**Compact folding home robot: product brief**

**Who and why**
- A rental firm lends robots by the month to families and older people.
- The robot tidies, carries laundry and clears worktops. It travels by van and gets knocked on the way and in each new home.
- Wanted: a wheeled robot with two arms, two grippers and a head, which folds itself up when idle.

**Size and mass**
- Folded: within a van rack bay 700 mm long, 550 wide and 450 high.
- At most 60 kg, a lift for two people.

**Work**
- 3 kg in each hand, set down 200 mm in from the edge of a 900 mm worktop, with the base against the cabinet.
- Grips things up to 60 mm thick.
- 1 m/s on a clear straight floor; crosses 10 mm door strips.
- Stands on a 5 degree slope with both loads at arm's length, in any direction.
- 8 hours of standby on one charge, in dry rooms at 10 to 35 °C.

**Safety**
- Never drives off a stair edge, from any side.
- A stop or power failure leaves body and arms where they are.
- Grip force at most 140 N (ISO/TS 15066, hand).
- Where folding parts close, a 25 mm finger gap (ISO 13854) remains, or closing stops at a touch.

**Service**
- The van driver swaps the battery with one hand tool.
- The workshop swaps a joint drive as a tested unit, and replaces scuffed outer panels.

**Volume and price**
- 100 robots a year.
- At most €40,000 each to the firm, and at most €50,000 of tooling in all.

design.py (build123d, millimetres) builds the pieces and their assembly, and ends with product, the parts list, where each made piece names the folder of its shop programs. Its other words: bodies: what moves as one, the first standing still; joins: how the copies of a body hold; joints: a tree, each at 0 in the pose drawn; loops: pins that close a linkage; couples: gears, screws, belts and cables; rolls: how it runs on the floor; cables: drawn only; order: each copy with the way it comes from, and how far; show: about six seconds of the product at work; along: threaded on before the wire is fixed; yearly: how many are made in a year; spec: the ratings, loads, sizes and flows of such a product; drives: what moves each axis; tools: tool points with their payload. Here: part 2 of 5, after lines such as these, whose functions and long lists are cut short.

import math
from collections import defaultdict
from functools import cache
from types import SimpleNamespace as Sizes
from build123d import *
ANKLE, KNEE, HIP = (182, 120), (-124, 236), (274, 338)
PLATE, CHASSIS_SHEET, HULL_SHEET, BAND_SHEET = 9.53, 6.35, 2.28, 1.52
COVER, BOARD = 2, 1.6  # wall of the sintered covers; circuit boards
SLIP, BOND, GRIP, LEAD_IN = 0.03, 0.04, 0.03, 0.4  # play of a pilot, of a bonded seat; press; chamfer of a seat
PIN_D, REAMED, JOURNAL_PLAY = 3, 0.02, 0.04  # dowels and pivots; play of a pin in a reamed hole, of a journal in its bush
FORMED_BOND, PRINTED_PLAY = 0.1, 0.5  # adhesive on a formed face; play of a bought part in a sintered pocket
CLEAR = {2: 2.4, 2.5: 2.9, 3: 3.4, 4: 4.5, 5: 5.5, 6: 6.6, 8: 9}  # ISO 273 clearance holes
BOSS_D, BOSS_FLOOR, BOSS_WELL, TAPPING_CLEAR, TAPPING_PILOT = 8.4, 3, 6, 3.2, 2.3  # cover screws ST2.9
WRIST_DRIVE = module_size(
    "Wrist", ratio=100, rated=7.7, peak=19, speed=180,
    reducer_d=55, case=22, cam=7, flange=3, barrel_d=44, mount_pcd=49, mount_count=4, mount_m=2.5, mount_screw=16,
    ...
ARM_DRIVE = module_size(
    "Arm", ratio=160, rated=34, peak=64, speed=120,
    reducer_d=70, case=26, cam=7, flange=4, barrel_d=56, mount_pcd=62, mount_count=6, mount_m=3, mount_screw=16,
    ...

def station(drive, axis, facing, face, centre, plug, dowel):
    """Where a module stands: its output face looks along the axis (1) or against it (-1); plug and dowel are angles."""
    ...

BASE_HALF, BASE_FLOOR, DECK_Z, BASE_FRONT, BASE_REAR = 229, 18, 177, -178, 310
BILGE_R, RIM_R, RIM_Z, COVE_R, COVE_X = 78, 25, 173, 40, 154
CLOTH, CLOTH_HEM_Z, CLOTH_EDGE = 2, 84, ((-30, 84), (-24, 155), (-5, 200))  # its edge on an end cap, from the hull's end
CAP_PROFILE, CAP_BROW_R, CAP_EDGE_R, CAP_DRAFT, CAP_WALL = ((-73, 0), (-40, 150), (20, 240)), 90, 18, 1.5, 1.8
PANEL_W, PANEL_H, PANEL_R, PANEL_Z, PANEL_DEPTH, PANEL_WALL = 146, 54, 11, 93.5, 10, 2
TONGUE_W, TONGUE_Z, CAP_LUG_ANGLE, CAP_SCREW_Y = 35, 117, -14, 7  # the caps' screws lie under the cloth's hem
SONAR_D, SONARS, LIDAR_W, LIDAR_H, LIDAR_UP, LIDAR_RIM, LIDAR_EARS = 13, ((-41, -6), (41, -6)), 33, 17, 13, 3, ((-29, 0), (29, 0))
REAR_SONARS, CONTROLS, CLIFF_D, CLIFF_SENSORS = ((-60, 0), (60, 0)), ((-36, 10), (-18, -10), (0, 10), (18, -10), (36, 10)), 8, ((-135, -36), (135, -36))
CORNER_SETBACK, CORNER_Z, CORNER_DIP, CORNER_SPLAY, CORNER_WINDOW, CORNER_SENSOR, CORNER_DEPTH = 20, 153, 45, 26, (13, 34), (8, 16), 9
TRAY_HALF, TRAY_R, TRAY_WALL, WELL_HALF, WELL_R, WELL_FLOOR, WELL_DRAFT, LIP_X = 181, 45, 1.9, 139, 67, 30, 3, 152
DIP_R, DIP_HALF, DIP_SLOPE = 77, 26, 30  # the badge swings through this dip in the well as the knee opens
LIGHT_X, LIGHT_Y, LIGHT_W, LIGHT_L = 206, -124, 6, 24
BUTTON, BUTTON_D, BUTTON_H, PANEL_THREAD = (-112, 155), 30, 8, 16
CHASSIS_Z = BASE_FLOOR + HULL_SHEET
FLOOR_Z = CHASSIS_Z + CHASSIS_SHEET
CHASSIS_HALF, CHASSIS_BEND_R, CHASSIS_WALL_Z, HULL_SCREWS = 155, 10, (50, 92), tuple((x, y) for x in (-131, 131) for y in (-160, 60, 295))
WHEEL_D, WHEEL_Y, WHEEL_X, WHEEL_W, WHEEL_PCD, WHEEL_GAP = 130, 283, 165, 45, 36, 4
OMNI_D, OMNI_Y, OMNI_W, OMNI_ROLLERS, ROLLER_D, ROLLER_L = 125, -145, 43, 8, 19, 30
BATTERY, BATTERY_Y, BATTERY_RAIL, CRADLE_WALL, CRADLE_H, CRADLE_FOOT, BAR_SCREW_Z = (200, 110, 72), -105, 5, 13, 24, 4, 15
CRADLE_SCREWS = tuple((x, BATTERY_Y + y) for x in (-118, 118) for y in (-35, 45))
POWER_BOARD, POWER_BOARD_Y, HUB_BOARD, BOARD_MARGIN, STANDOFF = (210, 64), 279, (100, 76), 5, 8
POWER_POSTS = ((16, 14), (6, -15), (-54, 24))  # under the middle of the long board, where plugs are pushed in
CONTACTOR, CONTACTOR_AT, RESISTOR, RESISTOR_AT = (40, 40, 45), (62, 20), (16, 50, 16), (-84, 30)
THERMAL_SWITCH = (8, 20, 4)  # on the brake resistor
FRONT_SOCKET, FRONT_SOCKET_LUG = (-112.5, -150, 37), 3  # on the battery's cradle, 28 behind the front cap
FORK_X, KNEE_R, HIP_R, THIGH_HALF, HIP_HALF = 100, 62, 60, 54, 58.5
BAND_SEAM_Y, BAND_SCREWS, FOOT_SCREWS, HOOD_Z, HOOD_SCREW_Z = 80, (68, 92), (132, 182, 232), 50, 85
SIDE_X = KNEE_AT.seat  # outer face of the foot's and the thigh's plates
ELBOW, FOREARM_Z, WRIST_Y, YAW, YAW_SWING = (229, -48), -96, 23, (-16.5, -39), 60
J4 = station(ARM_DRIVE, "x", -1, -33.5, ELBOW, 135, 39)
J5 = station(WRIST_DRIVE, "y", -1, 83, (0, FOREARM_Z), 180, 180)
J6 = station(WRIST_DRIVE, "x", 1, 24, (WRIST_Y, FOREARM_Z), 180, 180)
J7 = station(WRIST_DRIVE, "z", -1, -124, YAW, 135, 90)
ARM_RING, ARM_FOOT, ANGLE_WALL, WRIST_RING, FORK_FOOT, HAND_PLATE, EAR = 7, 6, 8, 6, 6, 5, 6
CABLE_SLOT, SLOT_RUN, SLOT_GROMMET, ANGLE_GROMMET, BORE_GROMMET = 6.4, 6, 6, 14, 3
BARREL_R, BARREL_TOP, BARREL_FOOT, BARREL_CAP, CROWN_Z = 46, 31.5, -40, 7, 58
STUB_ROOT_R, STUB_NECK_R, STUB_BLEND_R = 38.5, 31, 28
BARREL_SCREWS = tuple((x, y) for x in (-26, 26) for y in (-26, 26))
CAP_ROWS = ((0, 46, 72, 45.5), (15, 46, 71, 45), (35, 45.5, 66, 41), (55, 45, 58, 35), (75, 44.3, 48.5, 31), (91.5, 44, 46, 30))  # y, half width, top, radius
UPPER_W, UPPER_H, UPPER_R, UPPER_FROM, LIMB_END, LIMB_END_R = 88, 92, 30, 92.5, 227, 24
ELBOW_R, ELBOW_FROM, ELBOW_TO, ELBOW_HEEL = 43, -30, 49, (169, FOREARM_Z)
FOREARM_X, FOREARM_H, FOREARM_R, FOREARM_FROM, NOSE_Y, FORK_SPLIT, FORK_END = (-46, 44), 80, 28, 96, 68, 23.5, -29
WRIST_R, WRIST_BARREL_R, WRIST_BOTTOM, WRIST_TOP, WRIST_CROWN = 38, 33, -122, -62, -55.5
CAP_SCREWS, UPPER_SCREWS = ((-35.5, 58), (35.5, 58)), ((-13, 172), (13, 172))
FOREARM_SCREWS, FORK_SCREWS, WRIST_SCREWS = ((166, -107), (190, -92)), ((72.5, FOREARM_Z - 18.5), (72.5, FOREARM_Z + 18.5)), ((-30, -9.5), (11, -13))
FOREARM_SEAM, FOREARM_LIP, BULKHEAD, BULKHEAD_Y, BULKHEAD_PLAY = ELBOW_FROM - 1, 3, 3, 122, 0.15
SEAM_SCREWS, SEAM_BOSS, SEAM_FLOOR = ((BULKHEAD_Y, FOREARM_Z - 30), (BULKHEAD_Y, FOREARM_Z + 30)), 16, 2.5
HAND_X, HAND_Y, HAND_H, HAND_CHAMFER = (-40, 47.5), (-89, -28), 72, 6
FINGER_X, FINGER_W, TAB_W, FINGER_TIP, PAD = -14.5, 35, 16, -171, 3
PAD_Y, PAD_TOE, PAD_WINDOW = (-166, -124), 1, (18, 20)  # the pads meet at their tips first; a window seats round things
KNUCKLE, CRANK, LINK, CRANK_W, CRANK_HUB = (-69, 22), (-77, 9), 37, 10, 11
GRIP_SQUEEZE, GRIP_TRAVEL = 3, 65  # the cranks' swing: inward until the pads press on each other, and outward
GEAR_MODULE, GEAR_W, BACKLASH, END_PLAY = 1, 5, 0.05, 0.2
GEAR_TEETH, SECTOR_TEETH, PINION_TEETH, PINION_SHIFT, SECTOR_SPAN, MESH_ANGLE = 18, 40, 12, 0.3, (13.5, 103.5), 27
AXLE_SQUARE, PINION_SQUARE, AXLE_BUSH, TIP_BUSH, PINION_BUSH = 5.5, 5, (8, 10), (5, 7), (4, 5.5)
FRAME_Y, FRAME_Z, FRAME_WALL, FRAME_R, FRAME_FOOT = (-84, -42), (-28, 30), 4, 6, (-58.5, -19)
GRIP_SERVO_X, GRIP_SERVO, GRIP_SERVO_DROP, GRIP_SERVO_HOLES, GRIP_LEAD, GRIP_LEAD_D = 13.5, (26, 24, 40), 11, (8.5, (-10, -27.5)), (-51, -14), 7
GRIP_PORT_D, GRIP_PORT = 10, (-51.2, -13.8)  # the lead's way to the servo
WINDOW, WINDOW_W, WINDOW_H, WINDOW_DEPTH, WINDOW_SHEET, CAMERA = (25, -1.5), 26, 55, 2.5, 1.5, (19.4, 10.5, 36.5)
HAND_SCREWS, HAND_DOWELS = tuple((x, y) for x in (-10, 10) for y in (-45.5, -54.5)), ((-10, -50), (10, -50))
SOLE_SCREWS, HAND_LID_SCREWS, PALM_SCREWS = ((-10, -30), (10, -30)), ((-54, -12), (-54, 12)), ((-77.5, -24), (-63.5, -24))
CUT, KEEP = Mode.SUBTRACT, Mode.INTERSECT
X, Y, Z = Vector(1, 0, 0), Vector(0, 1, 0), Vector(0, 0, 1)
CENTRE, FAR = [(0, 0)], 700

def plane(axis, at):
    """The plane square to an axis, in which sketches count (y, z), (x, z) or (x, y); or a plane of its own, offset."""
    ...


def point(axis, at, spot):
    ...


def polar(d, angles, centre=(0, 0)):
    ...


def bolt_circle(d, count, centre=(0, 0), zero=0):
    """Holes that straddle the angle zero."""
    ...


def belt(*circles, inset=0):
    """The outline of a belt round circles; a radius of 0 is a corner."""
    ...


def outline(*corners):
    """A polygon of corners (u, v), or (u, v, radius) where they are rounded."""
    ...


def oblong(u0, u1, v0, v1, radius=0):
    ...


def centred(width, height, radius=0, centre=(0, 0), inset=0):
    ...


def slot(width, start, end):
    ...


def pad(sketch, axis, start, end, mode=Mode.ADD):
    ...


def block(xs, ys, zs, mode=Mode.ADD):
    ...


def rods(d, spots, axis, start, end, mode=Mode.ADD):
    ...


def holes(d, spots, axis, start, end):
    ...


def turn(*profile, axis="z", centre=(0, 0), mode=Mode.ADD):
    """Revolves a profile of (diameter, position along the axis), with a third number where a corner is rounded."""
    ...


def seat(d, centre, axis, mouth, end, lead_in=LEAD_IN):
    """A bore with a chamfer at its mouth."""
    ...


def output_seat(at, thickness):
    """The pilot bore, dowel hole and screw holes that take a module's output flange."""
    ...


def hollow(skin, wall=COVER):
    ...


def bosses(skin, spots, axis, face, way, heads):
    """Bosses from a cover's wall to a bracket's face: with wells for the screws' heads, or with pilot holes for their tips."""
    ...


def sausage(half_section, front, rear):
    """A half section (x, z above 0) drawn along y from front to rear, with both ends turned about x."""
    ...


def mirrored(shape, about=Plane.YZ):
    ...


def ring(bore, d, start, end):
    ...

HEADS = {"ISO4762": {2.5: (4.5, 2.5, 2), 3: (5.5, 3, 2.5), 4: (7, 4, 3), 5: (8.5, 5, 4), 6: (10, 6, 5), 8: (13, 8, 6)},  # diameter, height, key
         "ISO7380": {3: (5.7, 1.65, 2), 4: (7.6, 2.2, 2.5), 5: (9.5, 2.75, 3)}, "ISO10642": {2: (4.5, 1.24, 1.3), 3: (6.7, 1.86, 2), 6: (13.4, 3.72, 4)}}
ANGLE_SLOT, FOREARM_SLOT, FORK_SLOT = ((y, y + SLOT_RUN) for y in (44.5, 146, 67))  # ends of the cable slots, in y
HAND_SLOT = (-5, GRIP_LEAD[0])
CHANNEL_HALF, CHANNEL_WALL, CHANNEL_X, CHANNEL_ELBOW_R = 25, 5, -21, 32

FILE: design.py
@cache
def make_shoulder_end_cap():
    bottom = BARREL_FOOT - BARREL_CAP
    with BuildPart() as piece:
        turn((0, bottom), (84, bottom, 1.5), (85, BARREL_FOOT), (65, BARREL_FOOT), (62, bottom + COVER), (0, bottom + COVER))
        holes(CLEAR[3], BARREL_SCREWS, "z", bottom, BARREL_FOOT)
        holes(6.2, BARREL_SCREWS, "z", bottom, BARREL_FOOT - BARREL_CAP / 2)
    return piece.part


@cache
def cap_skin(inset):
    """A dome with a flat crown, which flows back into the section of the upper arm."""
    sections = [oblong(inset - half, half - inset, inset - UPPER_H / 2, top - inset, radius - inset) for _, half, top, radius in CAP_ROWS]
    with BuildPart() as skin:
        loft([plane("y", row[0]) * section for row, section in zip(CAP_ROWS, sections)])
        with BuildSketch(Plane.XZ):
            add(sections[0])
            split(bisect_by=Plane.YZ, keep=Keep.BOTTOM)
        revolve(axis=Axis.Z, revolution_arc=180)
        split(bisect_by=Plane.XY.offset(CROWN_Z - inset), keep=Keep.BOTTOM)
    return skin.part


def cap_half(way):
    with BuildPart() as piece:
        hollow(cap_skin)
        holes(2 * BARREL_R + 2.4, CENTRE, "z", -FAR, BARREL_TOP + 1.2)
        block((-FAR, FAR), (-FAR, 13.5), (-FAR, BARREL_TOP + 1.2), CUT)  # blunts the edges beside the barrel
        holes(2 * STUB_NECK_R + 8, CENTRE, "x", -FAR, 0)
        split(bisect_by=Plane.XY.offset(way * 0.05), keep=Keep.TOP if way > 0 else Keep.BOTTOM)
        bosses(cap_skin, CAP_SCREWS, "z", way * EAR / 2, way, heads=way < 0)
    return piece.part


@cache
def make_right_shoulder_cap():
    return cap_half(1)


@cache
def make_right_shoulder_belly():
    return cap_half(-1)


@cache
def make_left_shoulder_cap():
    return mirrored(make_right_shoulder_cap())


@cache
def make_left_shoulder_belly():
    return mirrored(make_right_shoulder_belly())


def elbow_cheek(inset):
    return belt((*ELBOW, ELBOW_R), (*ELBOW_HEEL, 30), inset=inset)


@cache
def upper_arm_skin(inset):
    with BuildPart() as lug:
        rods(2 * (ELBOW_R - inset), [ELBOW], "x", ELBOW_FROM + inset, ELBOW_TO - inset)
        fillet(lug.faces().sort_by(Axis.X)[-1].edges(), 9 - inset)
    with BuildPart() as skin:
        pad(centred(UPPER_W, UPPER_H, UPPER_R, inset=inset), "y", UPPER_FROM - inset, LIMB_END - inset)
        fillet(skin.faces().sort_by(Axis.Y)[-1].edges(), LIMB_END_R - inset)
        pad(belt((*ELBOW, ELBOW_R + 6), (*ELBOW_HEEL, 32), inset=-inset), "x", -UPPER_W, ELBOW_FROM + inset, CUT)  # room for the forearm's cheek
        add(lug.part)
    return skin.part


def upper_arm_half(way):
    """The seam steps down from the arm's axis to the elbow's."""
    seam = [(0, 0), (145, 0), (196, ELBOW[1]), (FAR, ELBOW[1])]
    with BuildPart() as piece:
        hollow(upper_arm_skin)
        holes(ARM_DRIVE.reducer_d + 2, [ELBOW], "x", ELBOW_FROM, ELBOW_FROM + COVER)
        pad(outline(*[(y, z + way * 0.05) for y, z in seam], (FAR, way * FAR), (0, way * FAR)), "x", -FAR, FAR, KEEP)
        bosses(upper_arm_skin, UPPER_SCREWS, "z", way * EAR / 2, way, heads=way < 0)
    return piece.part


@cache
def make_right_upper_arm_top():
    return upper_arm_half(1)


@cache
def make_right_upper_arm_bottom():
    return upper_arm_half(-1)


@cache
def make_left_upper_arm_top():
    return mirrored(make_right_upper_arm_top())


@cache
def make_left_upper_arm_bottom():
    return mirrored(make_right_upper_arm_bottom())


def forearm_section(inset):
    return centred(FOREARM_X[1] - FOREARM_X[0], FOREARM_H, FOREARM_R, (sum(FOREARM_X) / 2, FOREARM_Z), inset)


@cache
def forearm_skin(inset):
    """The elbow's cheek is open toward the upper arm."""
    with BuildPart() as cheek:
        pad(elbow_cheek(inset), "x", FOREARM_X[0] + inset, ELBOW_FROM - 1)
        fillet(cheek.faces().sort_by(Axis.X)[0].edges(), 7 - inset)
    with BuildPart() as skin:
        pad(forearm_section(inset), "y", FOREARM_FROM - inset, LIMB_END - inset)
        fillet(skin.faces().sort_by(Axis.Y)[-1].edges(), LIMB_END_R - inset)
        holes(2 * (ELBOW_R + 1 + inset), [ELBOW], "x", ELBOW_FROM - 1, FAR)
        add(cheek.part)
    return skin.part


def forearm_bulkheads(levels, xs):
    """Walls across the forearm's cover, which straddle the beam's flanges and bear on their edges and on the wrist motor's barrel."""
    half = CHANNEL_HALF + BULKHEAD_PLAY
    with BuildPart() as walls:
        for y in levels:
            block(xs, (y - BULKHEAD / 2, y + BULKHEAD / 2), (-FAR, 0))
        add(forearm_skin(COVER / 2), mode=KEEP)
        block((J4.face - ARM_FOOT - BULKHEAD_PLAY, CHANNEL_X + BULKHEAD_PLAY), (0, FAR), (FOREARM_Z - half, FOREARM_Z + half), CUT)
        block((-FAR, CHANNEL_X + BULKHEAD_PLAY), (FOREARM_SLOT[0], FAR), (FOREARM_Z, 0), CUT)
        pad(slot(WRIST_DRIVE.barrel_d + 2 * BULKHEAD_PLAY, (CHANNEL_X, FOREARM_Z), J5.centre), "y", 0, FOREARM_SLOT[0], CUT)
    return walls.part


@cache
def make_right_forearm_shell():
    """A bulkhead carries its front end, two more brace the posts of its rear screws, and a lip above and below keeps it flush with the lid."""
    seam, lip_from, lip_to = FOREARM_SEAM + 0.1, FOREARM_FROM + 2, ELBOW_HEEL[0] - 9
    with BuildPart() as lips:
        for inset, start in ((COVER / 2, seam), (COVER + RUNNING, seam - FOREARM_LIP)):
            with BuildPart():
                pad(forearm_section(inset), "y", lip_from, lip_to)
                block((start, seam + FOREARM_LIP), (0, FAR), (-FAR, 0), KEEP)
        pad(forearm_section(2 * COVER), "y", lip_from, lip_to, CUT)
    with BuildPart() as piece:
        hollow(forearm_skin)
        split(bisect_by=Plane.YZ.offset(seam))
        add(lips.part)
        add(forearm_bulkheads([BULKHEAD_Y, FOREARM_SCREWS[0][0]], (seam, FAR)))
        add(forearm_bulkheads([FOREARM_SCREWS[1][0]], (CHANNEL_X + 1, FAR)))
        bosses(forearm_skin, FOREARM_SCREWS, "x", J4.face, 1, heads=False)
        rods(BOSS_D, SEAM_SCREWS, "x", seam, seam + SEAM_BOSS)
        holes(BOSS_D + 2 * RUNNING, SEAM_SCREWS, "x", seam - FOREARM_LIP, seam)
        holes(TAPPING_PILOT, SEAM_SCREWS, "x", seam, seam + SEAM_BOSS)
    return piece.part


@cache
def make_right_forearm_lid():
    """Two screws pass through the beam, and two more draw the shell's front end against the lid."""
    seam = FOREARM_SEAM - 0.1
    with BuildPart() as seam_bosses:
        rods(BOSS_D, SEAM_SCREWS, "x", seam + 0.2, FOREARM_X[0])
        add(forearm_skin(COVER / 2), mode=KEEP)
    with BuildPart() as piece:
        hollow(forearm_skin)
        split(bisect_by=Plane.YZ.offset(seam), keep=Keep.BOTTOM)
        add(forearm_bulkheads([BULKHEAD_Y], (-FAR, J4.face - ARM_FOOT - BULKHEAD_PLAY)))
        bosses(forearm_skin, FOREARM_SCREWS, "x", J4.face - ARM_FOOT, -1, heads=True)
        add(seam_bosses.part)
        holes(TAPPING_CLEAR, SEAM_SCREWS, "x", FOREARM_SEAM + 1, FOREARM_X[0])
        holes(BOSS_WELL, SEAM_SCREWS, "x", FOREARM_SEAM - SEAM_FLOOR, FOREARM_X[0])
    return piece.part


@cache
def make_left_forearm_shell():
    return mirrored(make_right_forearm_shell())


@cache
def make_left_forearm_lid():
    return mirrored(make_right_forearm_lid())


@cache
def fork_skin(inset):
    inner, outer, high, radius = FOREARM_X[0] + inset, FOREARM_X[1] - inset, FOREARM_H / 2 - inset, FOREARM_R - inset
    with BuildPart() as skin:
        with Locations((0, 0, FOREARM_Z)):
            add(sausage(outline((inner, 0), (outer, 0), (outer, high, radius), (inner, high, radius)), FORK_END + FOREARM_H / 2, FOREARM_FROM + 9))
        block((-FAR, FAR), (FOREARM_FROM - 1 + inset, FAR), (-FAR, FAR), CUT)
        block((-FAR, FORK_SPLIT - inset / 100), (-FAR, NOSE_Y + inset), (-FAR, FAR), CUT)
    return skin.part


@cache
def make_fork_cheek():
    with BuildPart() as piece:
        hollow(fork_skin)
        split(bisect_by=Plane.YZ.offset(FORK_SPLIT + 0.05))
        bosses(fork_skin, FORK_SCREWS, "x", J6.face + FORK_FOOT, 1, heads=False)
    return piece.part


@cache
def make_fork_nose():
    with BuildPart() as piece:
        hollow(fork_skin)
        split(bisect_by=Plane.YZ.offset(FORK_SPLIT - 0.05), keep=Keep.BOTTOM)
        bosses(fork_skin, FORK_SCREWS, "x", J6.face, -1, heads=True)
    return piece.part


@cache
def wrist_skin(inset):
    inner, outer, radius = YAW[0] - WRIST_R + inset, YAW[0] + WRIST_R - inset, WRIST_R - inset
    with BuildPart() as skin:
        pad(belt((*YAW, radius), (outer, WRIST_Y, 0), (inner, WRIST_Y, 0)), "z", WRIST_BOTTOM + inset, WRIST_TOP - inset)
        rods(2 * (WRIST_BARREL_R - inset), [J6.centre], "x", inner, outer)
        turn((0, FOREARM_Z), (2 * radius - 0.4, FOREARM_Z), (2 * radius - 0.4, WRIST_CROWN - 2 - inset), (2 * radius - 4, WRIST_CROWN - inset), (0, WRIST_CROWN - inset), centre=YAW)
    return skin.part


def wrist_half(way):
    with BuildPart() as piece:
        hollow(wrist_skin)
        holes(WRIST_DRIVE.reducer_d + 1, [J6.centre], "x", 0, J6.face)
        holes(WRIST_DRIVE.reducer_d + 1, [YAW], "z", J7.face, FOREARM_Z)
        split(bisect_by=Plane.XY.offset(FOREARM_Z + way * 0.05), keep=Keep.TOP if way > 0 else Keep.BOTTOM)
        bosses(wrist_skin, WRIST_SCREWS, "z", FOREARM_Z + way * WRIST_RING / 2, way, heads=way < 0)
    return piece.part


@cache
def make_right_wrist_top():
    return wrist_half(1)


@cache
def make_right_wrist_bottom():
    return wrist_half(-1)


@cache
def make_left_wrist_top():
    return mirrored(make_right_wrist_top())


@cache
def make_left_wrist_bottom():
    return mirrored(make_right_wrist_bottom())


# ================================================================ gripper
HAND_AT = station(WRIST_DRIVE, "z", -1, J7.face - FOREARM_Z, (0, 0), J7.plug, J7.dowel)
BAY = (FINGER_X - FINGER_W / 2 - 1, FINGER_X + FINGER_W / 2 + 1)  # the fingers' slot, between the frame's cheeks
CHEEKS = (BAY[0] - FRAME_WALL, BAY[1] + FRAME_WALL)
GEAR_X, SECTOR_X = BAY[1] - END_PLAY - GEAR_W, CHEEKS[1] + END_PLAY
PINION = polar(GEAR_MODULE * (SECTOR_TEETH + PINION_TEETH), [MESH_ANGLE], CRANK)[0]
PINION_PHASE = (MESH_ANGLE + 180 / PINION_TEETH) % (360 / PINION_TEETH)
GRIP_SERVO_SCREWS = [(PINION[0] + GRIP_SERVO_HOLES[0], PINION[1] + z) for z in GRIP_SERVO_HOLES[1]]
SOLE_Z = HAND_AT.face - HAND_PLATE
WINDOW_Y = HAND_Y[0] + WINDOW_DEPTH + WINDOW_SHEET
RUNNING = 0.3  # beside a sintered face


def both(spot):
    return [spot, (spot[0], -spot[1])]


def hand_plate_outline(inset=0):
    return belt((0, 0, 21), (-12, FRAME_FOOT[0] + 4, 4), (12, FRAME_FOOT[0] + 4, 4), inset=inset)


@cache
def make_hand_plate():
    with BuildPart() as piece:
        pad(hand_plate_outline(), "z", SOLE_Z, HAND_AT.face)
        output_seat(HAND_AT, HAND_PLATE)
        pad(slot(CABLE_SLOT, *[(0, y) for y in HAND_SLOT]), "z", SOLE_Z, HAND_AT.face, CUT)
        for d, spots in ((CLEAR[3], HAND_SCREWS), (PIN_D + REAMED, HAND_DOWELS), (3, SOLE_SCREWS)):
            holes(d, spots, "z", SOLE_Z, HAND_AT.face)
    return piece.part


@cache
def make_hand_sole():
    bottom = SOLE_Z - 5.5
    with BuildPart() as piece:
        pad(hand_plate_outline(-2.3), "z", bottom, HAND_AT.face - 0.3)
        chamfer(piece.faces().sort_by(Axis.Z)[0].edges(), 1.5)
        pad(hand_plate_outline(-0.3), "z", bottom + COVER, HAND_AT.face, CUT)
        rods(BOSS_D, SOLE_SCREWS, "z", bottom + 1, SOLE_Z)
        holes(CLEAR[3], SOLE_SCREWS, "z", bottom, SOLE_Z)
        holes(BOSS_WELL, SOLE_SCREWS, "z", bottom, SOLE_Z - BOSS_FLOOR)
    return piece.part


def cheek_outline(grown=0, low=FRAME_Z[0]):
    return oblong(FRAME_Y[0] - grown, FRAME_Y[1] + grown, low - grown, FRAME_Z[1] + grown, FRAME_R + grown)


@cache
def make_right_finger_frame():
    """Two cheeks that bear axles and pins, a foot on the hand plate, and a boss for the servo."""
    (front, deck), rear, bottom = FRAME_FOOT, FRAME_Y[1], FRAME_Z[0]
    low, high = GRIP_SERVO_SCREWS[1], GRIP_SERVO_SCREWS[0]
    with BuildPart() as piece:
        pad(cheek_outline(), "x", *CHEEKS)
        block(CHEEKS, (front, rear), (bottom, deck))
        pad(outline((front, bottom), (rear, bottom), (rear, high[1] + 3.5, 3), (high[0] - 2, high[1] + 3.5, 3), (front, low[1], 3)), "x", CHEEKS[1], GRIP_SERVO_X)
        pad(oblong(*BAY, -FAR, rear - FRAME_WALL, FRAME_R), "z", deck, FAR, CUT)
        pad(oblong(*BAY, -FAR, front, FRAME_R), "z", bottom, deck, CUT)
        for (_, d), spots, ends in ((AXLE_BUSH, both(CRANK), (CHEEKS[1], BAY[1])), (PINION_BUSH, [PINION], (CHEEKS[1], BAY[1] - 3)), (TIP_BUSH, both(CRANK), (CHEEKS[0], BAY[0]))):
            holes(d + REAMED, spots, "x", *ends)
        holes(PIN_D + REAMED, both(KNUCKLE), "x", *CHEEKS)
        holes(2.5, GRIP_SERVO_SCREWS, "x", GRIP_SERVO_X, BAY[1] - 2)
        holes(3, PALM_SCREWS, "x", CHEEKS[1], BAY[1] - 2)
        holes(3, HAND_LID_SCREWS, "x", CHEEKS[0], BAY[0] + 2)
        holes(GRIP_PORT_D, [GRIP_PORT], "x", GRIP_SERVO_X, BAY[1] - FRAME_R)
        holes(GRIP_LEAD_D, [(0, GRIP_LEAD[0])], "z", bottom, deck)
        holes(3, HAND_SCREWS, "z", bottom, bottom + 8)
        holes(PIN_D + REAMED, HAND_DOWELS, "z", bottom, bottom + 6)
    return piece.part


@cache
def make_left_finger_frame():
    return mirrored(make_right_finger_frame())


@cache
def hand_skin(inset):
    with BuildPart() as skin:
        block((HAND_X[0] + inset, HAND_X[1] - inset), (HAND_Y[0] + inset, HAND_Y[1] - inset), (inset - HAND_H / 2, HAND_H / 2 - inset))
        chamfer(skin.edges(), HAND_CHAMFER - 0.6 * inset)
        holes(2 * (WRIST_R + 1.5 + inset), CENTRE, "z", -HAND_H, HAND_H)
    return skin.part


def fork_room(grown=0):
    """What the fork's cheek sweeps as the wrist pitches at full yaw, with a gap of 1.5."""
    gap = 1.5 + grown
    inner, outer, d = FORK_SPLIT - YAW[0] - gap, FOREARM_X[1] - YAW[0] + gap, 2 * (WRIST_Y - FORK_END + gap)
    with BuildPart() as room:
        turn((0, inner), (d, inner), (d, outer, FOREARM_R - 5 + grown), (0, outer), axis="x", centre=(WRIST_Y - YAW[1], 0))
    return room.part.rotate(Axis.Z, -YAW_SWING)


def window_outline(inset=0):
    """Its outer top corner is cut off."""
    right, top, corner = WINDOW_W / 2, WINDOW_H / 2, 5
    return belt((2 - right, 2 - top, 2), (right - 4, 4 - top, 4), (right - 2, top - corner - 1, 2), (right - corner - 1, top - 2, 2), (2 - right, top - 2, 2), inset=inset)


@cache
def make_right_palm():
    """A shell that slides over frame and servo from the outer side, with a pocket for the camera."""
    _, width, height = GRIP_SERVO
    camera_back, servo = WINDOW_Y + CAMERA[1] + 0.1, (PINION[0], PINION[1] - GRIP_SERVO_DROP)
    with BuildPart() as room:
        add(hand_skin(COVER))
        add(fork_room(COVER), mode=CUT)
        block((BAY[1], CHEEKS[1]), (-FAR, FAR), (-FAR, FAR), CUT)  # a rib round the frame's cheek
        pad(centred(CAMERA[0] + 3.5, CAMERA[2] + 3.5, centre=WINDOW), "y", -FAR, camera_back + 1.5, CUT)
        block((CHEEKS[1], FAR), (-FAR, WINDOW_Y + 1.5), (-FAR, FAR), CUT)
        rods(BOSS_D, PALM_SCREWS, "x", CHEEKS[1], FAR, CUT)
    with BuildPart() as piece:
        add(hand_skin(0))
        pad(outline((-80, -33), (-80, 33), (-87, 33), (-93, 27), (-93, -27), (-87, -33)), "x", BAY[1], BAY[1] + 7)  # gear case
        add(room.part, mode=CUT)
        block((-FAR, BAY[0]), (-FAR, FAR), (-FAR, FAR), CUT)
        pad(oblong(BAY[0] - 20, BAY[1], -FAR, FRAME_FOOT[0] - 0.5, 5), "z", -HAND_H, HAND_H, CUT)
        block((GEAR_X - 1, BAY[1]), (-91, -88), (-12, 12))  # it keeps cloth out of the gears
        pad(cheek_outline(RUNNING), "x", BAY[0], CHEEKS[1], CUT)
        block((BAY[0], GRIP_SERVO_X + RUNNING), (FRAME_FOOT[0] - RUNNING, FRAME_Y[1] + RUNNING), (FRAME_Z[0] - RUNNING, 0), CUT)
        pad(centred(width + PRINTED_PLAY, height + PRINTED_PLAY, 2, servo), "x", BAY[0], GRIP_SERVO_X + GRIP_SERVO[0] + RUNNING, CUT)
        holes(CLEAR[3], PALM_SCREWS, "x", CHEEKS[1], HAND_X[1])
        holes(BOSS_WELL, PALM_SCREWS, "x", CHEEKS[1] + COVER, HAND_X[1])
        pad(Pos(*WINDOW) * window_outline(), "y", -FAR, WINDOW_Y, CUT)
        pad(centred(CAMERA[0] + PRINTED_PLAY, CAMERA[2] + PRINTED_PLAY, centre=WINDOW), "y", WINDOW_Y, camera_back, CUT)
        pad(centred(12, 10, 2, (WINDOW[0], GRIP_LEAD[1] + 1)), "y", camera_back, camera_back + 2, CUT)  # for the camera's plug
        pad(hand_plate_outline(-2.6), "z", -HAND_H, HAND_AT.face, CUT)
        add(fork_room(), mode=CUT)
    return piece.part


@cache
def make_left_palm():
    return mirrored(make_right_palm())


@cache
def make_palm_lid():
    with BuildPart() as piece:
        add(hand_skin(0))
        block((BAY[0], FAR), (-FAR, FAR), (-FAR, FAR), CUT)
        pad(cheek_outline(RUNNING, -FRAME_Z[1]), "x", CHEEKS[0], BAY[0], CUT)
        pad(oblong(FRAME_FOOT[0], FRAME_Y[1] + RUNNING, *[up * (FRAME_Z[0] - RUNNING) for up in (-1, 1)]), "x", CHEEKS[0], BAY[0], CUT)
        for spot in HAND_LID_SCREWS:
            seat(CLEAR[3], spot, "x", HAND_X[0], CHEEKS[0], (HEADS["ISO10642"][3][0] - CLEAR[3]) / 2)
    return piece.part


def axle_profile():
    """As turned, from the tip; z is the hand's x."""
    tip, journal, end = TIP_BUSH[0] - JOURNAL_PLAY, AXLE_BUSH[0] - JOURNAL_PLAY, SECTOR_X + GEAR_W
    return [(tip - 0.8, CHEEKS[0] + END_PLAY), (tip, CHEEKS[0] + END_PLAY + 0.4), (tip, BAY[0] + END_PLAY), (journal, BAY[0] + END_PLAY), (journal, end)]


@cache
def make_finger_axle():
    """A long square for crank and gear and a short one for the sector, with the main journal between them."""
    profile = axle_profile()
    with BuildPart() as piece:
        turn((0, profile[0][1]), *profile, (0, profile[-1][1]))
        with BuildSketch(mode=Mode.PRIVATE) as flats:
            Circle(AXLE_BUSH[0])
            Rectangle(AXLE_SQUARE - SLIP, AXLE_SQUARE - SLIP, mode=CUT)
        pad(flats.sketch, "z", BAY[0], GEAR_X + GEAR_W, CUT)
        pad(flats.sketch, "z", SECTOR_X, FAR, CUT)
    return piece.part


def crank_blank():
    """About its axle, on the fingers' middle plane."""
    with BuildPart() as piece:
        pad(belt((0, 0, CRANK_HUB / 2), (-LINK, 0, CRANK_W / 2)), "z", -TAB_W / 2, TAB_W / 2)
        holes(PIN_D + REAMED, [(-LINK, 0)], "z", -TAB_W, TAB_W)
        holes(AXLE_SQUARE - 0.1, CENTRE, "z", -TAB_W, TAB_W)
    return piece.part


@cache
def make_finger_crank():
    with BuildPart() as piece:
        add(crank_blank())
        pad(centred(AXLE_SQUARE, AXLE_SQUARE), "z", -TAB_W, TAB_W, CUT)
    return piece.part


@cache
def make_knuckle():
    """The outer link of the parallelogram, about its pin in the frame."""
    half, reach, clear = FINGER_W / 2, math.dist(CRANK, KNUCKLE), GEAR_MODULE * (GEAR_TEETH / 2 + 1) + RUNNING
    toward_axle = math.degrees(math.atan2(CRANK[1] - KNUCKLE[1], CRANK[0] - KNUCKLE[0]))
    shut, opened = polar(2 * reach, [toward_axle - GRIP_SQUEEZE, toward_axle + GRIP_TRAVEL])
    with BuildPart() as piece:
        pad(belt((0, 0, 6.5), (-6, 6.5, 2.5), (-LINK + 4, 6.5, 2.5), (-LINK, 0, 6.5)), "x", -half, half)
        pad(outline((-half, -9), (half, -9), (half, 4), (half - 5, 9.1), (5 - half, 9.1), (-half, 4)), "y", -FAR, FAR, KEEP)
        block((-TAB_W / 2 - RUNNING, TAB_W / 2 + RUNNING), (-FAR, 12 - LINK), (-FAR, FAR), CUT)
        for side in (-1, 1):  # room for the gear
            pad(belt((*shut, clear), (*opened, clear), (0, 0, clear + 0.1 - reach)), "x", side * (GEAR_X - FINGER_X - RUNNING), side * half, CUT)
        holes(PIN_D + REAMED, [(0, 0), (-LINK, 0)], "x", -half, half)
    return piece.part


FINGER_PINS = ((KNUCKLE[0] - LINK, KNUCKLE[1]), (CRANK[0] - LINK, CRANK[1]))
PAD_Z = 0.5 + PAD
PAD_AT = Pos(0, PAD_Y[0], PAD_Z) * Rot(PAD_TOE, 0, 0)


@cache
def make_finger():
    """A wide tip under a back that narrows to a small facet."""
    half, (outer, inner), (toe, heel) = FINGER_W / 2, FINGER_PINS, PAD_Y
    nose, jaw, brow = Vector(10, FINGER_TIP, 13), Vector(half, toe + 3, 4), Vector(half, -143, 24)
    rise = (heel - toe) * math.tan(math.radians(PAD_TOE))
    with BuildPart() as piece:
        pad(belt((*inner, 5), (*outer, 5.5), (-103, 27, 3), (-116, 28, 3), (FINGER_TIP + 2, 18, 2), (FINGER_TIP, 12, 0), (toe, PAD_Z, 0), (heel, PAD_Z + rise, 0)), "x", -half, half)
        pad(oblong(-half, half, FINGER_TIP, 0, 6), "z", 0, FAR, KEEP)
        split(bisect_by=Plane(nose, z_dir=(jaw - nose).cross(brow - nose)), keep=Keep.BOTTOM)
        split(bisect_by=Plane((half - 3, -116, 31), z_dir=(50, -10, 49)), keep=Keep.BOTTOM)  # bevel along the back
        swept = polar(40, [-GRIP_TRAVEL], outer)[0]
        pad(belt((*outer, 8.3), (*swept, 7), (outer[0] + 20, 40, 8.3), (outer[0] - 1, 40, 8.3)), "x", TAB_W / 2, FINGER_W, CUT)  # room for the knuckle
        split(bisect_by=Plane.YZ)
        mirror(about=Plane.YZ)
        pad(belt((*inner, 5.6), (inner[0] + 4, -12, 5.6), (inner[0] + 20, inner[1], 5.6)), "x", -TAB_W / 2 - RUNNING, TAB_W / 2 + RUNNING, CUT)
        holes(PIN_D + REAMED, FINGER_PINS, "x", -half, half)
    return piece.part


@cache
def make_finger_pad():
    """From the toe of the finger's face, under which it hangs."""
    length = PAD_Y[1] - PAD_Y[0] - 2
    with BuildPart() as piece:
        pad(oblong(1.5 - FINGER_W / 2, FINGER_W / 2 - 1.5, 0.5, length, 2), "z", -PAD, 0)
        pad(centred(*PAD_WINDOW, 5, (0, length / 2 + 2)), "z", -PAD, 0, CUT)
    return piece.part

def gear_teeth(teeth, shift=0):
    """Involute teeth of 20 degrees; one stands on the x axis."""
    pitch_r, pressure = GEAR_MODULE * teeth / 2, math.radians(20)
    base_r, tip_r, root_r = pitch_r * math.cos(pressure), pitch_r + (1 + shift) * GEAR_MODULE, pitch_r - (1.25 - shift) * GEAR_MODULE
    thickness, start_r = GEAR_MODULE * (math.pi / 2 + 2 * shift * math.tan(pressure)) - BACKLASH, max(base_r, root_r)

    def flank(radius, side):
        roll = math.acos(min(base_r / radius, 1))
        return polar(2 * radius, [side * math.degrees(thickness / (2 * pitch_r) + math.tan(pressure) - pressure - math.tan(roll) + roll)])[0]

    with BuildSketch() as tooth:
        with BuildLine():
            for side in (-1, 1):
                Line(flank(root_r - 0.5, side), flank(start_r, side))
                ThreePointArc(flank(start_r, side), flank((start_r + tip_r) / 2, side), flank(tip_r, side))
            ThreePointArc(flank(tip_r, -1), (tip_r, 0), flank(tip_r, 1))
            Line(flank(root_r - 0.5, -1), flank(root_r - 0.5, 1))
        make_face()
    with BuildSketch() as sketch:
        Circle(root_r)
        with PolarLocations(0, teeth):
            add(tooth.sketch)
    return sketch.sketch


def spur_gear(teeth, square, shift=0):
    with BuildPart() as piece:
        pad(gear_teeth(teeth, shift), "z", 0, GEAR_W)
        pad(centred(square, square), "z", 0, GEAR_W, CUT)
    return piece.part


@cache
def make_finger_gear():
    return spur_gear(GEAR_TEETH, AXLE_SQUARE)


@cache
def make_finger_pinion():
    return spur_gear(PINION_TEETH, PINION_SQUARE, PINION_SHIFT)


def sector_blank():
    """Its flanks run out in two gaps of the teeth."""
    tip_d, (first, last) = GEAR_MODULE * (SECTOR_TEETH + 2 - 2 * PINION_SHIFT), SECTOR_SPAN
    corners = [*polar(tip_d - 6, [first]), *polar(2 * tip_d, [first, last]), *polar(tip_d - 6, [last])]
    with BuildPart() as piece:
        rods(tip_d, CENTRE, "z", 0, GEAR_W)
        pad(belt((0, 0, 6), *[(*corner, 0) for corner in corners]), "z", 0, GEAR_W, KEEP)
        holes(AXLE_SQUARE - 0.1, CENTRE, "z", 0, GEAR_W)
    return piece.part


@cache
def make_finger_sector():
    with BuildPart() as piece:
        add(sector_blank())
        add(spur_gear(SECTOR_TEETH, AXLE_SQUARE, -PINION_SHIFT), mode=KEEP)
    return piece.part


@cache
def make_camera_window():
    with BuildPart() as piece:
        pad(window_outline(0.2), "z", -WINDOW_SHEET / 2, WINDOW_SHEET / 2)
    return piece.part


@cache
def plain_bush(bore, d):
    return ring(bore, d + REAMED + GRIP, 0, FRAME_WALL)


@cache
def grip_servo():
    """About its output, whose axis is x; its plug lies underneath."""
    (length, width, height), (across, levels) = GRIP_SERVO, GRIP_SERVO_HOLES
    with BuildPart() as piece:
        pad(centred(width, height, 2, (0, -GRIP_SERVO_DROP)), "x", 0, length)
        block((8, 18), (-7, 7), (-GRIP_SERVO_DROP, -GRIP_SERVO_DROP - height / 2 - 8))
        holes(CLEAR[2.5], [(y, z) for y in (-across, across) for z in levels], "x", 0, length)
        holes(8.2, CENTRE, "x", 0, 6)
    return piece.part


@cache
def grip_servo_horn():
    """From the servo's face: a square for the pinion and a journal beyond it."""
    gear = SECTOR_X - GRIP_SERVO_X
    with BuildPart() as piece:
        rods(8, CENTRE, "z", gear + GEAR_W, 5.9)
        pad(centred(PINION_SQUARE - SLIP, PINION_SQUARE - SLIP), "z", gear, gear + GEAR_W)
        rods(PINION_BUSH[0] - JOURNAL_PLAY, CENTRE, "z", gear, gear - FRAME_WALL)
    return piece.part


@cache
def small_camera():
    """It looks along -y from y = 0."""
    with BuildPart() as piece:
        pad(centred(CAMERA[0], CAMERA[2], 2), "y", 0, CAMERA[1])
        holes(7, [(0, -9), (0, 9)], "y", 0, 0.5)
    return piece.part


# ================================================================ base
def base_circles():
    right = ((BASE_HALF - BILGE_R, BASE_FLOOR - CLOTH + BILGE_R, BILGE_R), (BASE_HALF - RIM_R, RIM_Z, RIM_R), (COVE_X, DECK_Z + COVE_R, -COVE_R))
    return right + tuple((-x, z, r) for x, z, r in right[::-1])


def base_section(inset):
    """The outside of the cloth, and the layers under it."""
    return belt(*base_circles(), inset=inset)


def base_layer(outside, inside):
    with BuildSketch() as sketch:
        add(base_section(outside))
        add(base_section(inside), mode=CUT)
    return sketch.sketch


def cap_side(inset, rear=60):
    low, brow, high = CAP_PROFILE
    with BuildSketch() as sketch:
        add(outline(low, (*brow, CAP_BROW_R), high, (rear, high[1]), (rear, low[1])))
        if inset:
            offset(amount=-inset, kind=Kind.INTERSECTION)
    return sketch.sketch


@cache
def end_cap_skin(inset):
    """From its rim at y = 0 toward -y, with draft."""
    depth, past = 80, 10
    with BuildPart() as skin:
        loft([plane("y", y) * base_section(CLOTH + inset - y * math.tan(math.radians(CAP_DRAFT))) for y in (past, -depth)], ruled=True)
        pad(cap_side(inset), "x", -FAR, FAR, KEEP)
        front = [face for face in skin.faces() if face.normal_at().Y < -0.5]
        rim = [edge for face in front for edge in face.edges()]
        fillet([edge for edge in rim if sum(edge.is_same(other) for other in rim) == 1], CAP_EDGE_R - inset)
    return skin.part


CAP_LEAN = math.atan2(CAP_PROFILE[1][0] - CAP_PROFILE[0][0], CAP_PROFILE[1][1])
PANEL = Plane((0, CAP_PROFILE[0][0] + PANEL_Z * math.tan(CAP_LEAN), PANEL_Z), x_dir=X, z_dir=(0, -math.cos(CAP_LEAN), math.sin(CAP_LEAN)))
PANEL_BACK = -PANEL_DEPTH - PANEL_WALL
INSERT = (5, 8)  # threaded insert M4


def wheel_notch(side):
    return oblong(side * (WHEEL_X - WHEEL_GAP), side * (WHEEL_X + WHEEL_W + WHEEL_GAP), BASE_REAR - WHEEL_Y - WHEEL_D / 2 - WHEEL_GAP, 20, 8)


def cliff_plane(spot):
    """On the inside of the end cap's floor, which rises with the draft; it looks down."""
    draft = math.radians(CAP_DRAFT)
    return Plane((*spot, BASE_FLOOR + CAP_WALL - spot[1] * math.tan(draft)), x_dir=X, z_dir=(0, -math.sin(draft), -math.cos(draft)))


@cache
def make_end_cap():
    with BuildPart() as piece:
        hollow(end_cap_skin, CAP_WALL)
        block((-FAR, FAR), (-FORMED_BOND, FAR), (-FAR, FAR), CUT)
        pad(centred(PANEL_W, PANEL_H, PANEL_R), PANEL, 5, -5, CUT)
        for side, spot in zip((-1, 1), CLIFF_SENSORS):
            pad(wheel_notch(side), "z", 0, WHEEL_D / 2, CUT)
            holes(CLIFF_D + PRINTED_PLAY, CENTRE, cliff_plane(spot), -1, 5)
    return piece.part


def bilge_way(side):
    return Vector(side * math.cos(math.radians(CAP_LUG_ANGLE)), 0, math.sin(math.radians(CAP_LUG_ANGLE)))


def bilge_axis(side, y):
    x, z, _ = base_circles()[0]
    return Vector(side * x, y, z)


@cache
def make_cap_lug():
    """About the bilge's axis: bonded inside an end cap, it takes the screw that holds the cap to the hull."""
    cap, hull = BILGE_R - CLOTH - CAP_WALL - FORMED_BOND, BILGE_R - CLOTH - HULL_SHEET - FORMED_BOND
    far, inner = cap - 25 * math.tan(math.radians(CAP_DRAFT)), hull - INSERT[1]
    with BuildPart() as piece:
        revolve(Rot(0, 8, 0) * outline((inner + 4, -25), (far, -25), (cap, -0.5), (hull, -0.5), (hull, 12), (hull - 2, 15), (inner, 15), (inner, -5)), Axis((0, 0, 0), -Y), 16)
        holes(INSERT[0], [(CAP_SCREW_Y, 0)], "x", inner - 1, cap)
    return piece.part


@cache
def make_cap_tongue():
    """Bonded inside an end cap's right wall, it slides into the hull and keeps both flush."""
    cap, hull = BASE_HALF - CLOTH - CAP_WALL - FORMED_BOND, BASE_HALF - CLOTH - HULL_SHEET - 0.3
    far = cap - 20 * math.tan(math.radians(CAP_DRAFT))
    with BuildPart() as piece:
        pad(outline((far, -20), (cap, -0.5), (hull, -0.5), (hull, 10), (hull - 2, 14), (hull - 4, 14), (hull - 4, -20)), "z", -TONGUE_W / 2, TONGUE_W / 2)
    return piece.part


def level(spot):
    """A plane in the floor of the recess that looks straight out, although the panel leans."""
    return Plane(PANEL.offset(-PANEL_DEPTH).from_local_coords(spot), x_dir=X, z_dir=-Y)


def panel(sonars, ears=()):
    """The recess, a flange that is bonded behind the end cap, and level seats for the sensors."""
    pad(centred(PANEL_W, PANEL_H, PANEL_R, inset=0.3), PANEL, 0, PANEL_BACK)
    pad(centred(PANEL_W, PANEL_H, PANEL_R, inset=-7), PANEL, -CAP_WALL, -CAP_WALL - PANEL_WALL)
    for spot in sonars:
        rods(SONAR_D + 4, CENTRE, level(spot), 0, -6)
    for spot in ears:
        rods(BOSS_D, [spot], level((0, LIDAR_UP)), 0, -10)
    pad(centred(PANEL_W, PANEL_H, PANEL_R, inset=1.6), PANEL, 0, -PANEL_DEPTH, CUT)
    fillet(faces().filter_by(PANEL).sort_by(Axis(PANEL.origin, PANEL.z_dir))[-1].inner_wires()[0].edges(), 1)
    for spot in sonars:
        holes(SONAR_D + PRINTED_PLAY, CENTRE, level(spot), 5, -6)


@cache
def make_sensor_bezel():
    with BuildPart() as piece:
        panel(SONARS, LIDAR_EARS)
        rim = [centred(LIDAR_W, LIDAR_H, 7, (0, LIDAR_UP), -grown) for grown in (LIDAR_RIM + 0.5, LIDAR_RIM - 1.5)]
        loft([PANEL.offset(rise - PANEL_DEPTH) * section for rise, section in zip((0, 2), rim)])
        holes(TAPPING_PILOT, LIDAR_EARS, level((0, LIDAR_UP)), -2.5, -10)
        pad(centred(LIDAR_W, LIDAR_H, 7), level((0, LIDAR_UP)), 6, -6, CUT)
    return piece.part


@cache
def make_socket_panel():
    """Main switch, reset button, release button, charging socket and wheel release between two ultrasonic sensors."""
    with BuildPart() as piece:
        panel(REAR_SONARS)
        holes(PANEL_THREAD + PRINTED_PLAY, CONTROLS, PANEL, 0, PANEL_BACK)
    return piece.part


def column_screws():
    return [(side * (SIDE_X - PLATE / 2), y) for side in (-1, 1) for y in FOOT_SCREWS]


WHEEL_NOTCH_ANGLE = 60  # up the bilge
CORNER_WALL = CLOTH + HULL_SHEET
CORNER_SIGHT = Plane((CORNER_WALL / 2 / math.tan(math.radians(CORNER_SPLAY)), 0, CORNER_WALL), x_dir=Y, z_dir=point("y", 0, polar(2, [CORNER_SPLAY])[0]))


def corner_planes(side):
    """On the inside of the hull's wall, at its front and its rear: z points out, and x down toward the end."""
    x, (along, down) = side * (BASE_HALF - CORNER_WALL), polar(2, [-CORNER_DIP])[0]
    return [Plane((x, end - way * CORNER_SETBACK, CORNER_Z), x_dir=(0, way * along, down), z_dir=side * X) for end, way in ((BASE_FRONT, -1), (BASE_REAR, 1))]


def corner_window(grown=0):
    width, length = CORNER_WINDOW
    return slot(width + 2 * grown, ((width - length) / 2, 0), ((length - width) / 2, 0))


@cache
def make_corner_seat():
    """Bonded in the hull's wall, flush with the cloth."""
    d, length = CORNER_SENSOR
    with BuildPart() as piece:
        rods(d + 4, CENTRE, CORNER_SIGHT, 0, 3 - CORNER_DEPTH - length)
        split(bisect_by=Plane.XY, keep=Keep.BOTTOM)
        pad(corner_window(), "z", 0, CORNER_WALL)
        pad(corner_window(3), "z", -COVER, 0)
        holes(d - 1, CENTRE, CORNER_SIGHT, 20, -CORNER_DEPTH)
        holes(d + PRINTED_PLAY, CENTRE, CORNER_SIGHT, -CORNER_DEPTH, -FAR)
    return piece.part


@cache
def make_hull():
    bilge = base_circles()[0]
    first = math.degrees(math.asin((WHEEL_X - WHEEL_GAP - bilge[0]) / BILGE_R))
    with BuildPart() as piece:
        pad(base_layer(CLOTH, CLOTH + HULL_SHEET), "y", BASE_FRONT, BASE_REAR)
        block((-LIP_X, LIP_X), (-FAR, FAR), (DECK_Z - 20, FAR), CUT)
        for side in (-1, 1):
            notch = [bilge[:2], *polar(3 * BILGE_R, [first - 90, WHEEL_NOTCH_ANGLE - 90], bilge[:2])]
            for end, inward, reach in ((BASE_FRONT, 1, OMNI_Y + OMNI_D / 2), (BASE_REAR, -1, WHEEL_Y - WHEEL_D / 2)):
                pad(outline(*[(side * x, z) for x, z in notch]), "y", end, reach + inward * WHEEL_GAP, CUT)
                holes(CLEAR[4], CENTRE, Plane(bilge_axis(side, end + inward * CAP_SCREW_Y), z_dir=bilge_way(side)), BILGE_R - 10, BILGE_R)
            holes(PANEL_THREAD + 0.3, [BUTTON], "x", side * (BASE_HALF - 10), side * BASE_HALF)
            holes(4, CENTRE, Plane((side * (BASE_HALF - RIM_R), LIGHT_Y, RIM_Z), z_dir=(side * (LIGHT_X - BASE_HALF + RIM_R), 0, RIM_R - CLOTH)), 10, 2 * RIM_R)
            for at in corner_planes(side):
                pad(corner_window(0.3), at, -1, CORNER_WALL, CUT)
        holes(CLEAR[5], column_screws(), "z", 0, FLOOR_Z)
        holes(CLEAR[4], HULL_SCREWS, "z", 0, FLOOR_Z)
    return piece.part


def tray_outline(inset=0):
    return centred(2 * TRAY_HALF, BASE_REAR - BASE_FRONT + 4, TRAY_R, (0, (BASE_FRONT + BASE_REAR) / 2), inset)


def cloth_over(reach):
    """The part of the cloth's layer that lies in a solid."""
    sheets = [Face.extrude(edge, 2 * FAR * Y) for edge in (plane("y", -FAR) * base_section(CLOTH / 2)).edges()]
    thicken([face for within in filter(None, (sheet & reach for sheet in sheets)) for face in within.faces()], CLOTH / 2, both=True)


@cache
def make_right_base_cloth():
    """Over the hull's side and rim, to which all of it is bonded."""
    with BuildPart() as reach:
        block((LIP_X + 4, BASE_HALF), (BASE_FRONT, BASE_REAR), (CLOTH_HEM_Z, RIM_Z + RIM_R))
        pad(tray_outline(), "z", DECK_Z - 10, FAR, CUT)
        holes(BUTTON_D + 0.4, [BUTTON], "x", 0, FAR)
        pad(centred(LIGHT_W + 0.6, LIGHT_L + 0.6, 2, (LIGHT_X, LIGHT_Y)), "z", RIM_Z + 10, FAR, CUT)
        for at in corner_planes(1):
            pad(corner_window(0.3), at, 0, 10, CUT)
    with BuildPart() as piece:
        cloth_over(reach.part)
    return piece.part


@cache
def make_cap_cloth():
    """The cloth's edge, in one piece from hem to hem. It is bonded to the end cap, comes off with it and butts against the hull's cloth."""
    with BuildPart() as reach:
        pad(outline(*CLOTH_EDGE, (-FORMED_BOND, CLOTH_EDGE[-1][1]), (-FORMED_BOND, CLOTH_HEM_Z)), "x", -BASE_HALF, BASE_HALF)
        pad(Pos(0, -BASE_FRONT) * tray_outline(), "z", DECK_Z - 10, FAR, CUT)
    with BuildPart() as piece:
        cloth_over(reach.part)
    return piece.part


@cache
def make_left_base_cloth():
    return mirrored(make_right_base_cloth())


@cache
def tray_skin(inset):
    """All that lies above the tray: the deck, the well in which the shank lies, and the dip for the badge."""
    draft, radius = math.tan(math.radians(WELL_DRAFT)), WELL_R + inset
    top = KNEE[1] + 40
    with BuildPart() as well:
        pad(belt((*KNEE, radius), (ANKLE[0] - WELL_FLOOR, ANKLE[1], radius), (*ANKLE, radius), (ANKLE[0] + draft * (top - ANKLE[1]), top, radius)), "x", -FAR, FAR)
        pad(outline(*[(side * (WELL_HALF + inset + draft * (z - ANKLE[1])), z) for side, z in ((-1, 0), (1, 0), (1, FAR), (-1, FAR))]), "y", -FAR, FAR, KEEP)
        fillet([edge for face in well.faces() if abs(face.normal_at().X) > 0.9 for edge in face.edges()], 8 + inset)
    with BuildPart() as skin:
        block((-TRAY_HALF - 10, TRAY_HALF + 10), (BASE_FRONT - 10, BASE_REAR + 10), (DECK_Z - 10, DECK_Z + 30))
        pad(base_section(inset), "y", -FAR, FAR, CUT)
        add(well.part)
        fillet(skin.edges(Select.NEW), 6 - inset)
        brim = DIP_HALF + inset * math.tan(math.radians(DIP_SLOPE / 2))
        d, foot = 2 * (DIP_R + inset), brim + 20 / math.tan(math.radians(DIP_SLOPE))
        turn((0, -foot), (d - 40, -foot), (d, -brim, 20 + inset), (d, brim, 20 + inset), (d - 40, foot), (0, foot), axis="x", centre=KNEE)
        split(bisect_by=Plane.XY.offset(DECK_Z + 30), keep=Keep.BOTTOM)
    return skin.part


def foot_opening():
    return centred(2 * THIGH_HALF + 12, 2 * KNEE_R + 8, 10, (0, ANKLE[0]))


@cache
def make_tray():
    with BuildPart() as piece:
        add(tray_skin(TRAY_WALL))
        add(tray_skin(0), mode=CUT)
        pad(tray_outline(1), "z", 0, FAR, KEEP)
        pad(foot_opening(), "z", 0, FAR, CUT)
    return piece.part


WHEEL, OMNI = (WHEEL_Y, WHEEL_D / 2), (OMNI_Y, OMNI_D / 2)
CONTACTOR_SCREWS = [(CONTACTOR_AT[0] + side * (CONTACTOR[0] / 2 + 5), CONTACTOR_AT[1]) for side in (-1, 1)]
RESISTOR_SCREWS = [(RESISTOR_AT[0] + side * (RESISTOR[0] / 2 + 3.5), RESISTOR_AT[1] + side * 20) for side in (-1, 1)]
BATTERY_FRONT, BAR_SCREW_X = BATTERY_Y - BATTERY[1] / 2, BATTERY[0] / 2 + CRADLE_WALL / 2
BAR_SCREWS = [(side * BAR_SCREW_X, BAR_SCREW_Z) for side in (-1, 1)]


def board_holes(size, y=0):
    corners = [(u * (size[0] / 2 - BOARD_MARGIN), v * (size[1] / 2 - BOARD_MARGIN)) for u in (-1, 1) for v in (-1, 1)]
    return [(u, y + v) for u, v in (*corners, *POWER_POSTS * (size == POWER_BOARD))]


@cache
def make_chassis():
    """A channel that carries wheels, battery, electrics and column."""
    half, front, rear, (low, high) = CHASSIS_HALF, BASE_FRONT + 1, BASE_REAR - 1, CHASSIS_WALL_Z
    wall = ((front, high), (OMNI_Y + 30, high), (OMNI_Y + 110, low), (WHEEL_Y - 110, low), (WHEEL_Y - 30, high), (rear, high))
    with BuildPart() as piece:
        pad(oblong(-half, half, CHASSIS_Z, FAR, CHASSIS_BEND_R + CHASSIS_SHEET), "y", front, rear)
        pad(oblong(CHASSIS_SHEET - half, half - CHASSIS_SHEET, FLOOR_Z, FAR, CHASSIS_BEND_R), "y", front, rear, CUT)
        pad(outline((front, 0), *wall, (rear, 0)), "x", -half, half, KEEP)
        for axle in (WHEEL, OMNI):
            holes(16, [axle], "x", -half, half)
            holes(CLEAR[5], bolt_circle(WHEEL_PCD, 4, axle), "x", -half, half)
        holes(CLEAR[5], column_screws(), "z", 0, FLOOR_Z)
        holes(4, [*HULL_SCREWS, *CRADLE_SCREWS], "z", 0, FLOOR_Z)
        holes(3, [*board_holes(POWER_BOARD, POWER_BOARD_Y), *CONTACTOR_SCREWS, *RESISTOR_SCREWS], "z", 0, FLOOR_Z)
    return piece.part


@cache
def make_battery_cradle():
    """Two guides whose lips reach over the pack's rails, a rear stop, and a lug for the front cap's socket."""
    half, front, rear = BATTERY[0] / 2 + PRINTED_PLAY, BATTERY_FRONT + 0.3, BATTERY_FRONT + BATTERY[1]
    outer, groove = BATTERY[0] / 2 + CRADLE_WALL, half + BATTERY_RAIL
    with BuildPart() as piece:
        pad(oblong(-outer, outer, front, rear + 8, 1), "z", 0, CRADLE_H)
        pad(oblong(-outer - 10, outer + 10, front + 10, rear, 4), "z", 0, CRADLE_FOOT)
        x, y, z = FRONT_SOCKET
        pad(outline((-outer - 10, 0), (-half, 0), (-half, z + 12, 6), (-outer - 10, z + 12, 6)), "y", y, y + FRONT_SOCKET_LUG)
        holes(PANEL_THREAD + PRINTED_PLAY, [(x, z)], "y", y, y + FRONT_SOCKET_LUG)
        for width, height, lead_in in ((half, CRADLE_H, 1.5), (groove, BATTERY_RAIL + PRINTED_PLAY, 2)):
            mouth = [(width, rear), (width, front + 3 * lead_in), (width + lead_in, front)]
            pad(outline(*mouth, *[(-x, y) for x, y in mouth[::-1]]), "z", 0, height, CUT)
        holes(CLEAR[4], CRADLE_SCREWS, "z", 0, CRADLE_FOOT)
        holes(INSERT[0], BAR_SCREWS, "y", front, front + INSERT[1] + 2)
    return piece.part


@cache
def make_battery_bar():
    """It presses the pack against the cradle's stop."""
    with BuildPart() as piece:
        pad(centred(2 * BAR_SCREW_X + 14, 22, 4, (0, BAR_SCREW_Z)), "y", -HULL_SHEET, 0)
        holes(CLEAR[4], BAR_SCREWS, "y", -HULL_SHEET, 0)
    return piece.part


def spacer(d, length, thread, depth):
    """A round bar along z, tapped at both ends."""
    with BuildPart() as piece:
        turn((0, 0), (d - 1, 0), (d, 0.5), (d, length - 0.5), (d - 1, length), (0, length))
        holes(thread, CENTRE, "z", 0, depth)
        holes(thread, CENTRE, "z", length, length - depth)
    return piece.part


def bare_board(size):
    with BuildPart() as piece:
        pad(centred(*size, 3), "z", 0, BOARD)
        holes(3.2, board_holes(size), "z", 0, BOARD)
    return piece.part


@cache
def make_power_board():
    return bare_board(POWER_BOARD)


@cache
def make_hub_board():
    return bare_board(HUB_BOARD)


@cache
def hub_stator():
    """Axle flange, stator and driver; it stands on the chassis wall at z = 0."""
    gap = WHEEL_X - CHASSIS_HALF
    with BuildPart() as piece:
        turn((0, -3), (15.9, -3), (15.9, 0), (48, 0), (48, gap - 1), (30, gap - 1), (30, gap + 5), (90, gap + 5), (90, gap + WHEEL_W - 5), (0, gap + WHEEL_W - 5))
        holes(5, bolt_circle(WHEEL_PCD, 4), "z", 0, gap - 1)
    return piece.part


@cache
def hub_wheel():
    gap = WHEEL_X - CHASSIS_HALF
    with BuildPart() as piece:
        turn((30.2, gap), (WHEEL_D, gap, 8), (WHEEL_D, gap + WHEEL_W, 8), (0, gap + WHEEL_W), (0, gap + WHEEL_W - 4.8), (91, gap + WHEEL_W - 4.8), (91, gap + 4.8), (30.2, gap + 4.8))
    return piece.part


@cache
def omni_axle():
    """It stands on the chassis wall at z = 0, with the flange of a hub motor."""
    gap = WHEEL_X - CHASSIS_HALF
    end = gap + OMNI_W
    with BuildPart() as piece:
        turn((0, -3), (15.9, -3), (15.9, 0), (48, 0), (48, gap - 1), (18, gap - 1), (18, gap - 0.1), (12, gap - 0.1), (12, end - 3), (18, end - 3), (18, end), (0, end))
        holes(5, bolt_circle(WHEEL_PCD, 4), "z", 0, gap - 1)
    return piece.part


def roller_planes():
    """Two rows, half a pitch apart; z is each roller's axis, and x points outward."""
    middle, pitch = WHEEL_X - CHASSIS_HALF + OMNI_W / 2, 360 / OMNI_ROLLERS
    return [Plane(Rot(0, 0, (k + row / 2) * pitch) * Pos((OMNI_D - ROLLER_D) / 2, 0, middle + (row - 0.5) * (OMNI_W - ROLLER_D - 1)) * Rot(90, 0, 0))
            for row in (0, 1) for k in range(OMNI_ROLLERS)]


@cache
def omni_hub():
    gap = WHEEL_X - CHASSIS_HALF
    end, reach = gap + OMNI_W, ROLLER_L / 2 + 0.2
    with BuildPart() as piece:
        turn((12.06, gap), (36, gap), (36, end), (18.4, end), (18.4, end - 3.1), (12.06, end - 3.1))
        for at in roller_planes()[::OMNI_ROLLERS]:
            turn((30, at.origin.Z - 6), (OMNI_D - 10, at.origin.Z - 6), (OMNI_D - 10, at.origin.Z + 6), (30, at.origin.Z + 6))
        for at in roller_planes():
            pad(centred(ROLLER_D + 2, ROLLER_D), at, -reach, reach, CUT)
            rods(4, CENTRE, at, -reach, reach)
    return piece.part


@cache
def omni_roller():
    """Its barrel is an arc of the wheel's tread."""
    half, centre = ROLLER_L / 2, (OMNI_D - ROLLER_D) / 2
    end = math.sqrt((OMNI_D / 2) ** 2 - half ** 2) - centre
    with BuildPart() as piece:
        with BuildSketch(Plane.XZ):
            with BuildLine():
                ThreePointArc((end, -half), (ROLLER_D / 2, 0), (end, half))
                Polyline((end, half), (2.03, half), (2.03, -half), (end, -half))
            make_face()
        revolve(axis=Axis.Z)
    return piece.part


@cache
def battery():
    """It slides on two rails; its plug is in its front."""
    with BuildPart() as piece:
        pad(centred(*BATTERY[:2], 6, (0, BATTERY_Y)), "z", 0, BATTERY[2])
        pad(centred(BATTERY[0] + 2 * BATTERY_RAIL, BATTERY[1], 6, (0, BATTERY_Y)), "z", 0, BATTERY_RAIL)
    return piece.part


def footed(size, centre, screws):
    """A case on a foot, as contactor and brake resistor have."""
    with BuildPart() as piece:
        pad(centred(*size[:2], 3, centre), "z", 0, size[2])
        pad(slot(8, *screws), "z", 0, 2.5)
        holes(CLEAR[3], screws, "z", 0, 2.5)
    return piece.part


@cache
def contactor():
    return footed(CONTACTOR, CONTACTOR_AT, CONTACTOR_SCREWS)


@cache
def brake_resistor():
    return footed(RESISTOR, RESISTOR_AT, RESISTOR_SCREWS)


@cache
def thermal_switch():
    with BuildPart() as piece:
        pad(centred(*THERMAL_SWITCH[:2], 1), "z", 0, THERMAL_SWITCH[2])
    return piece.part
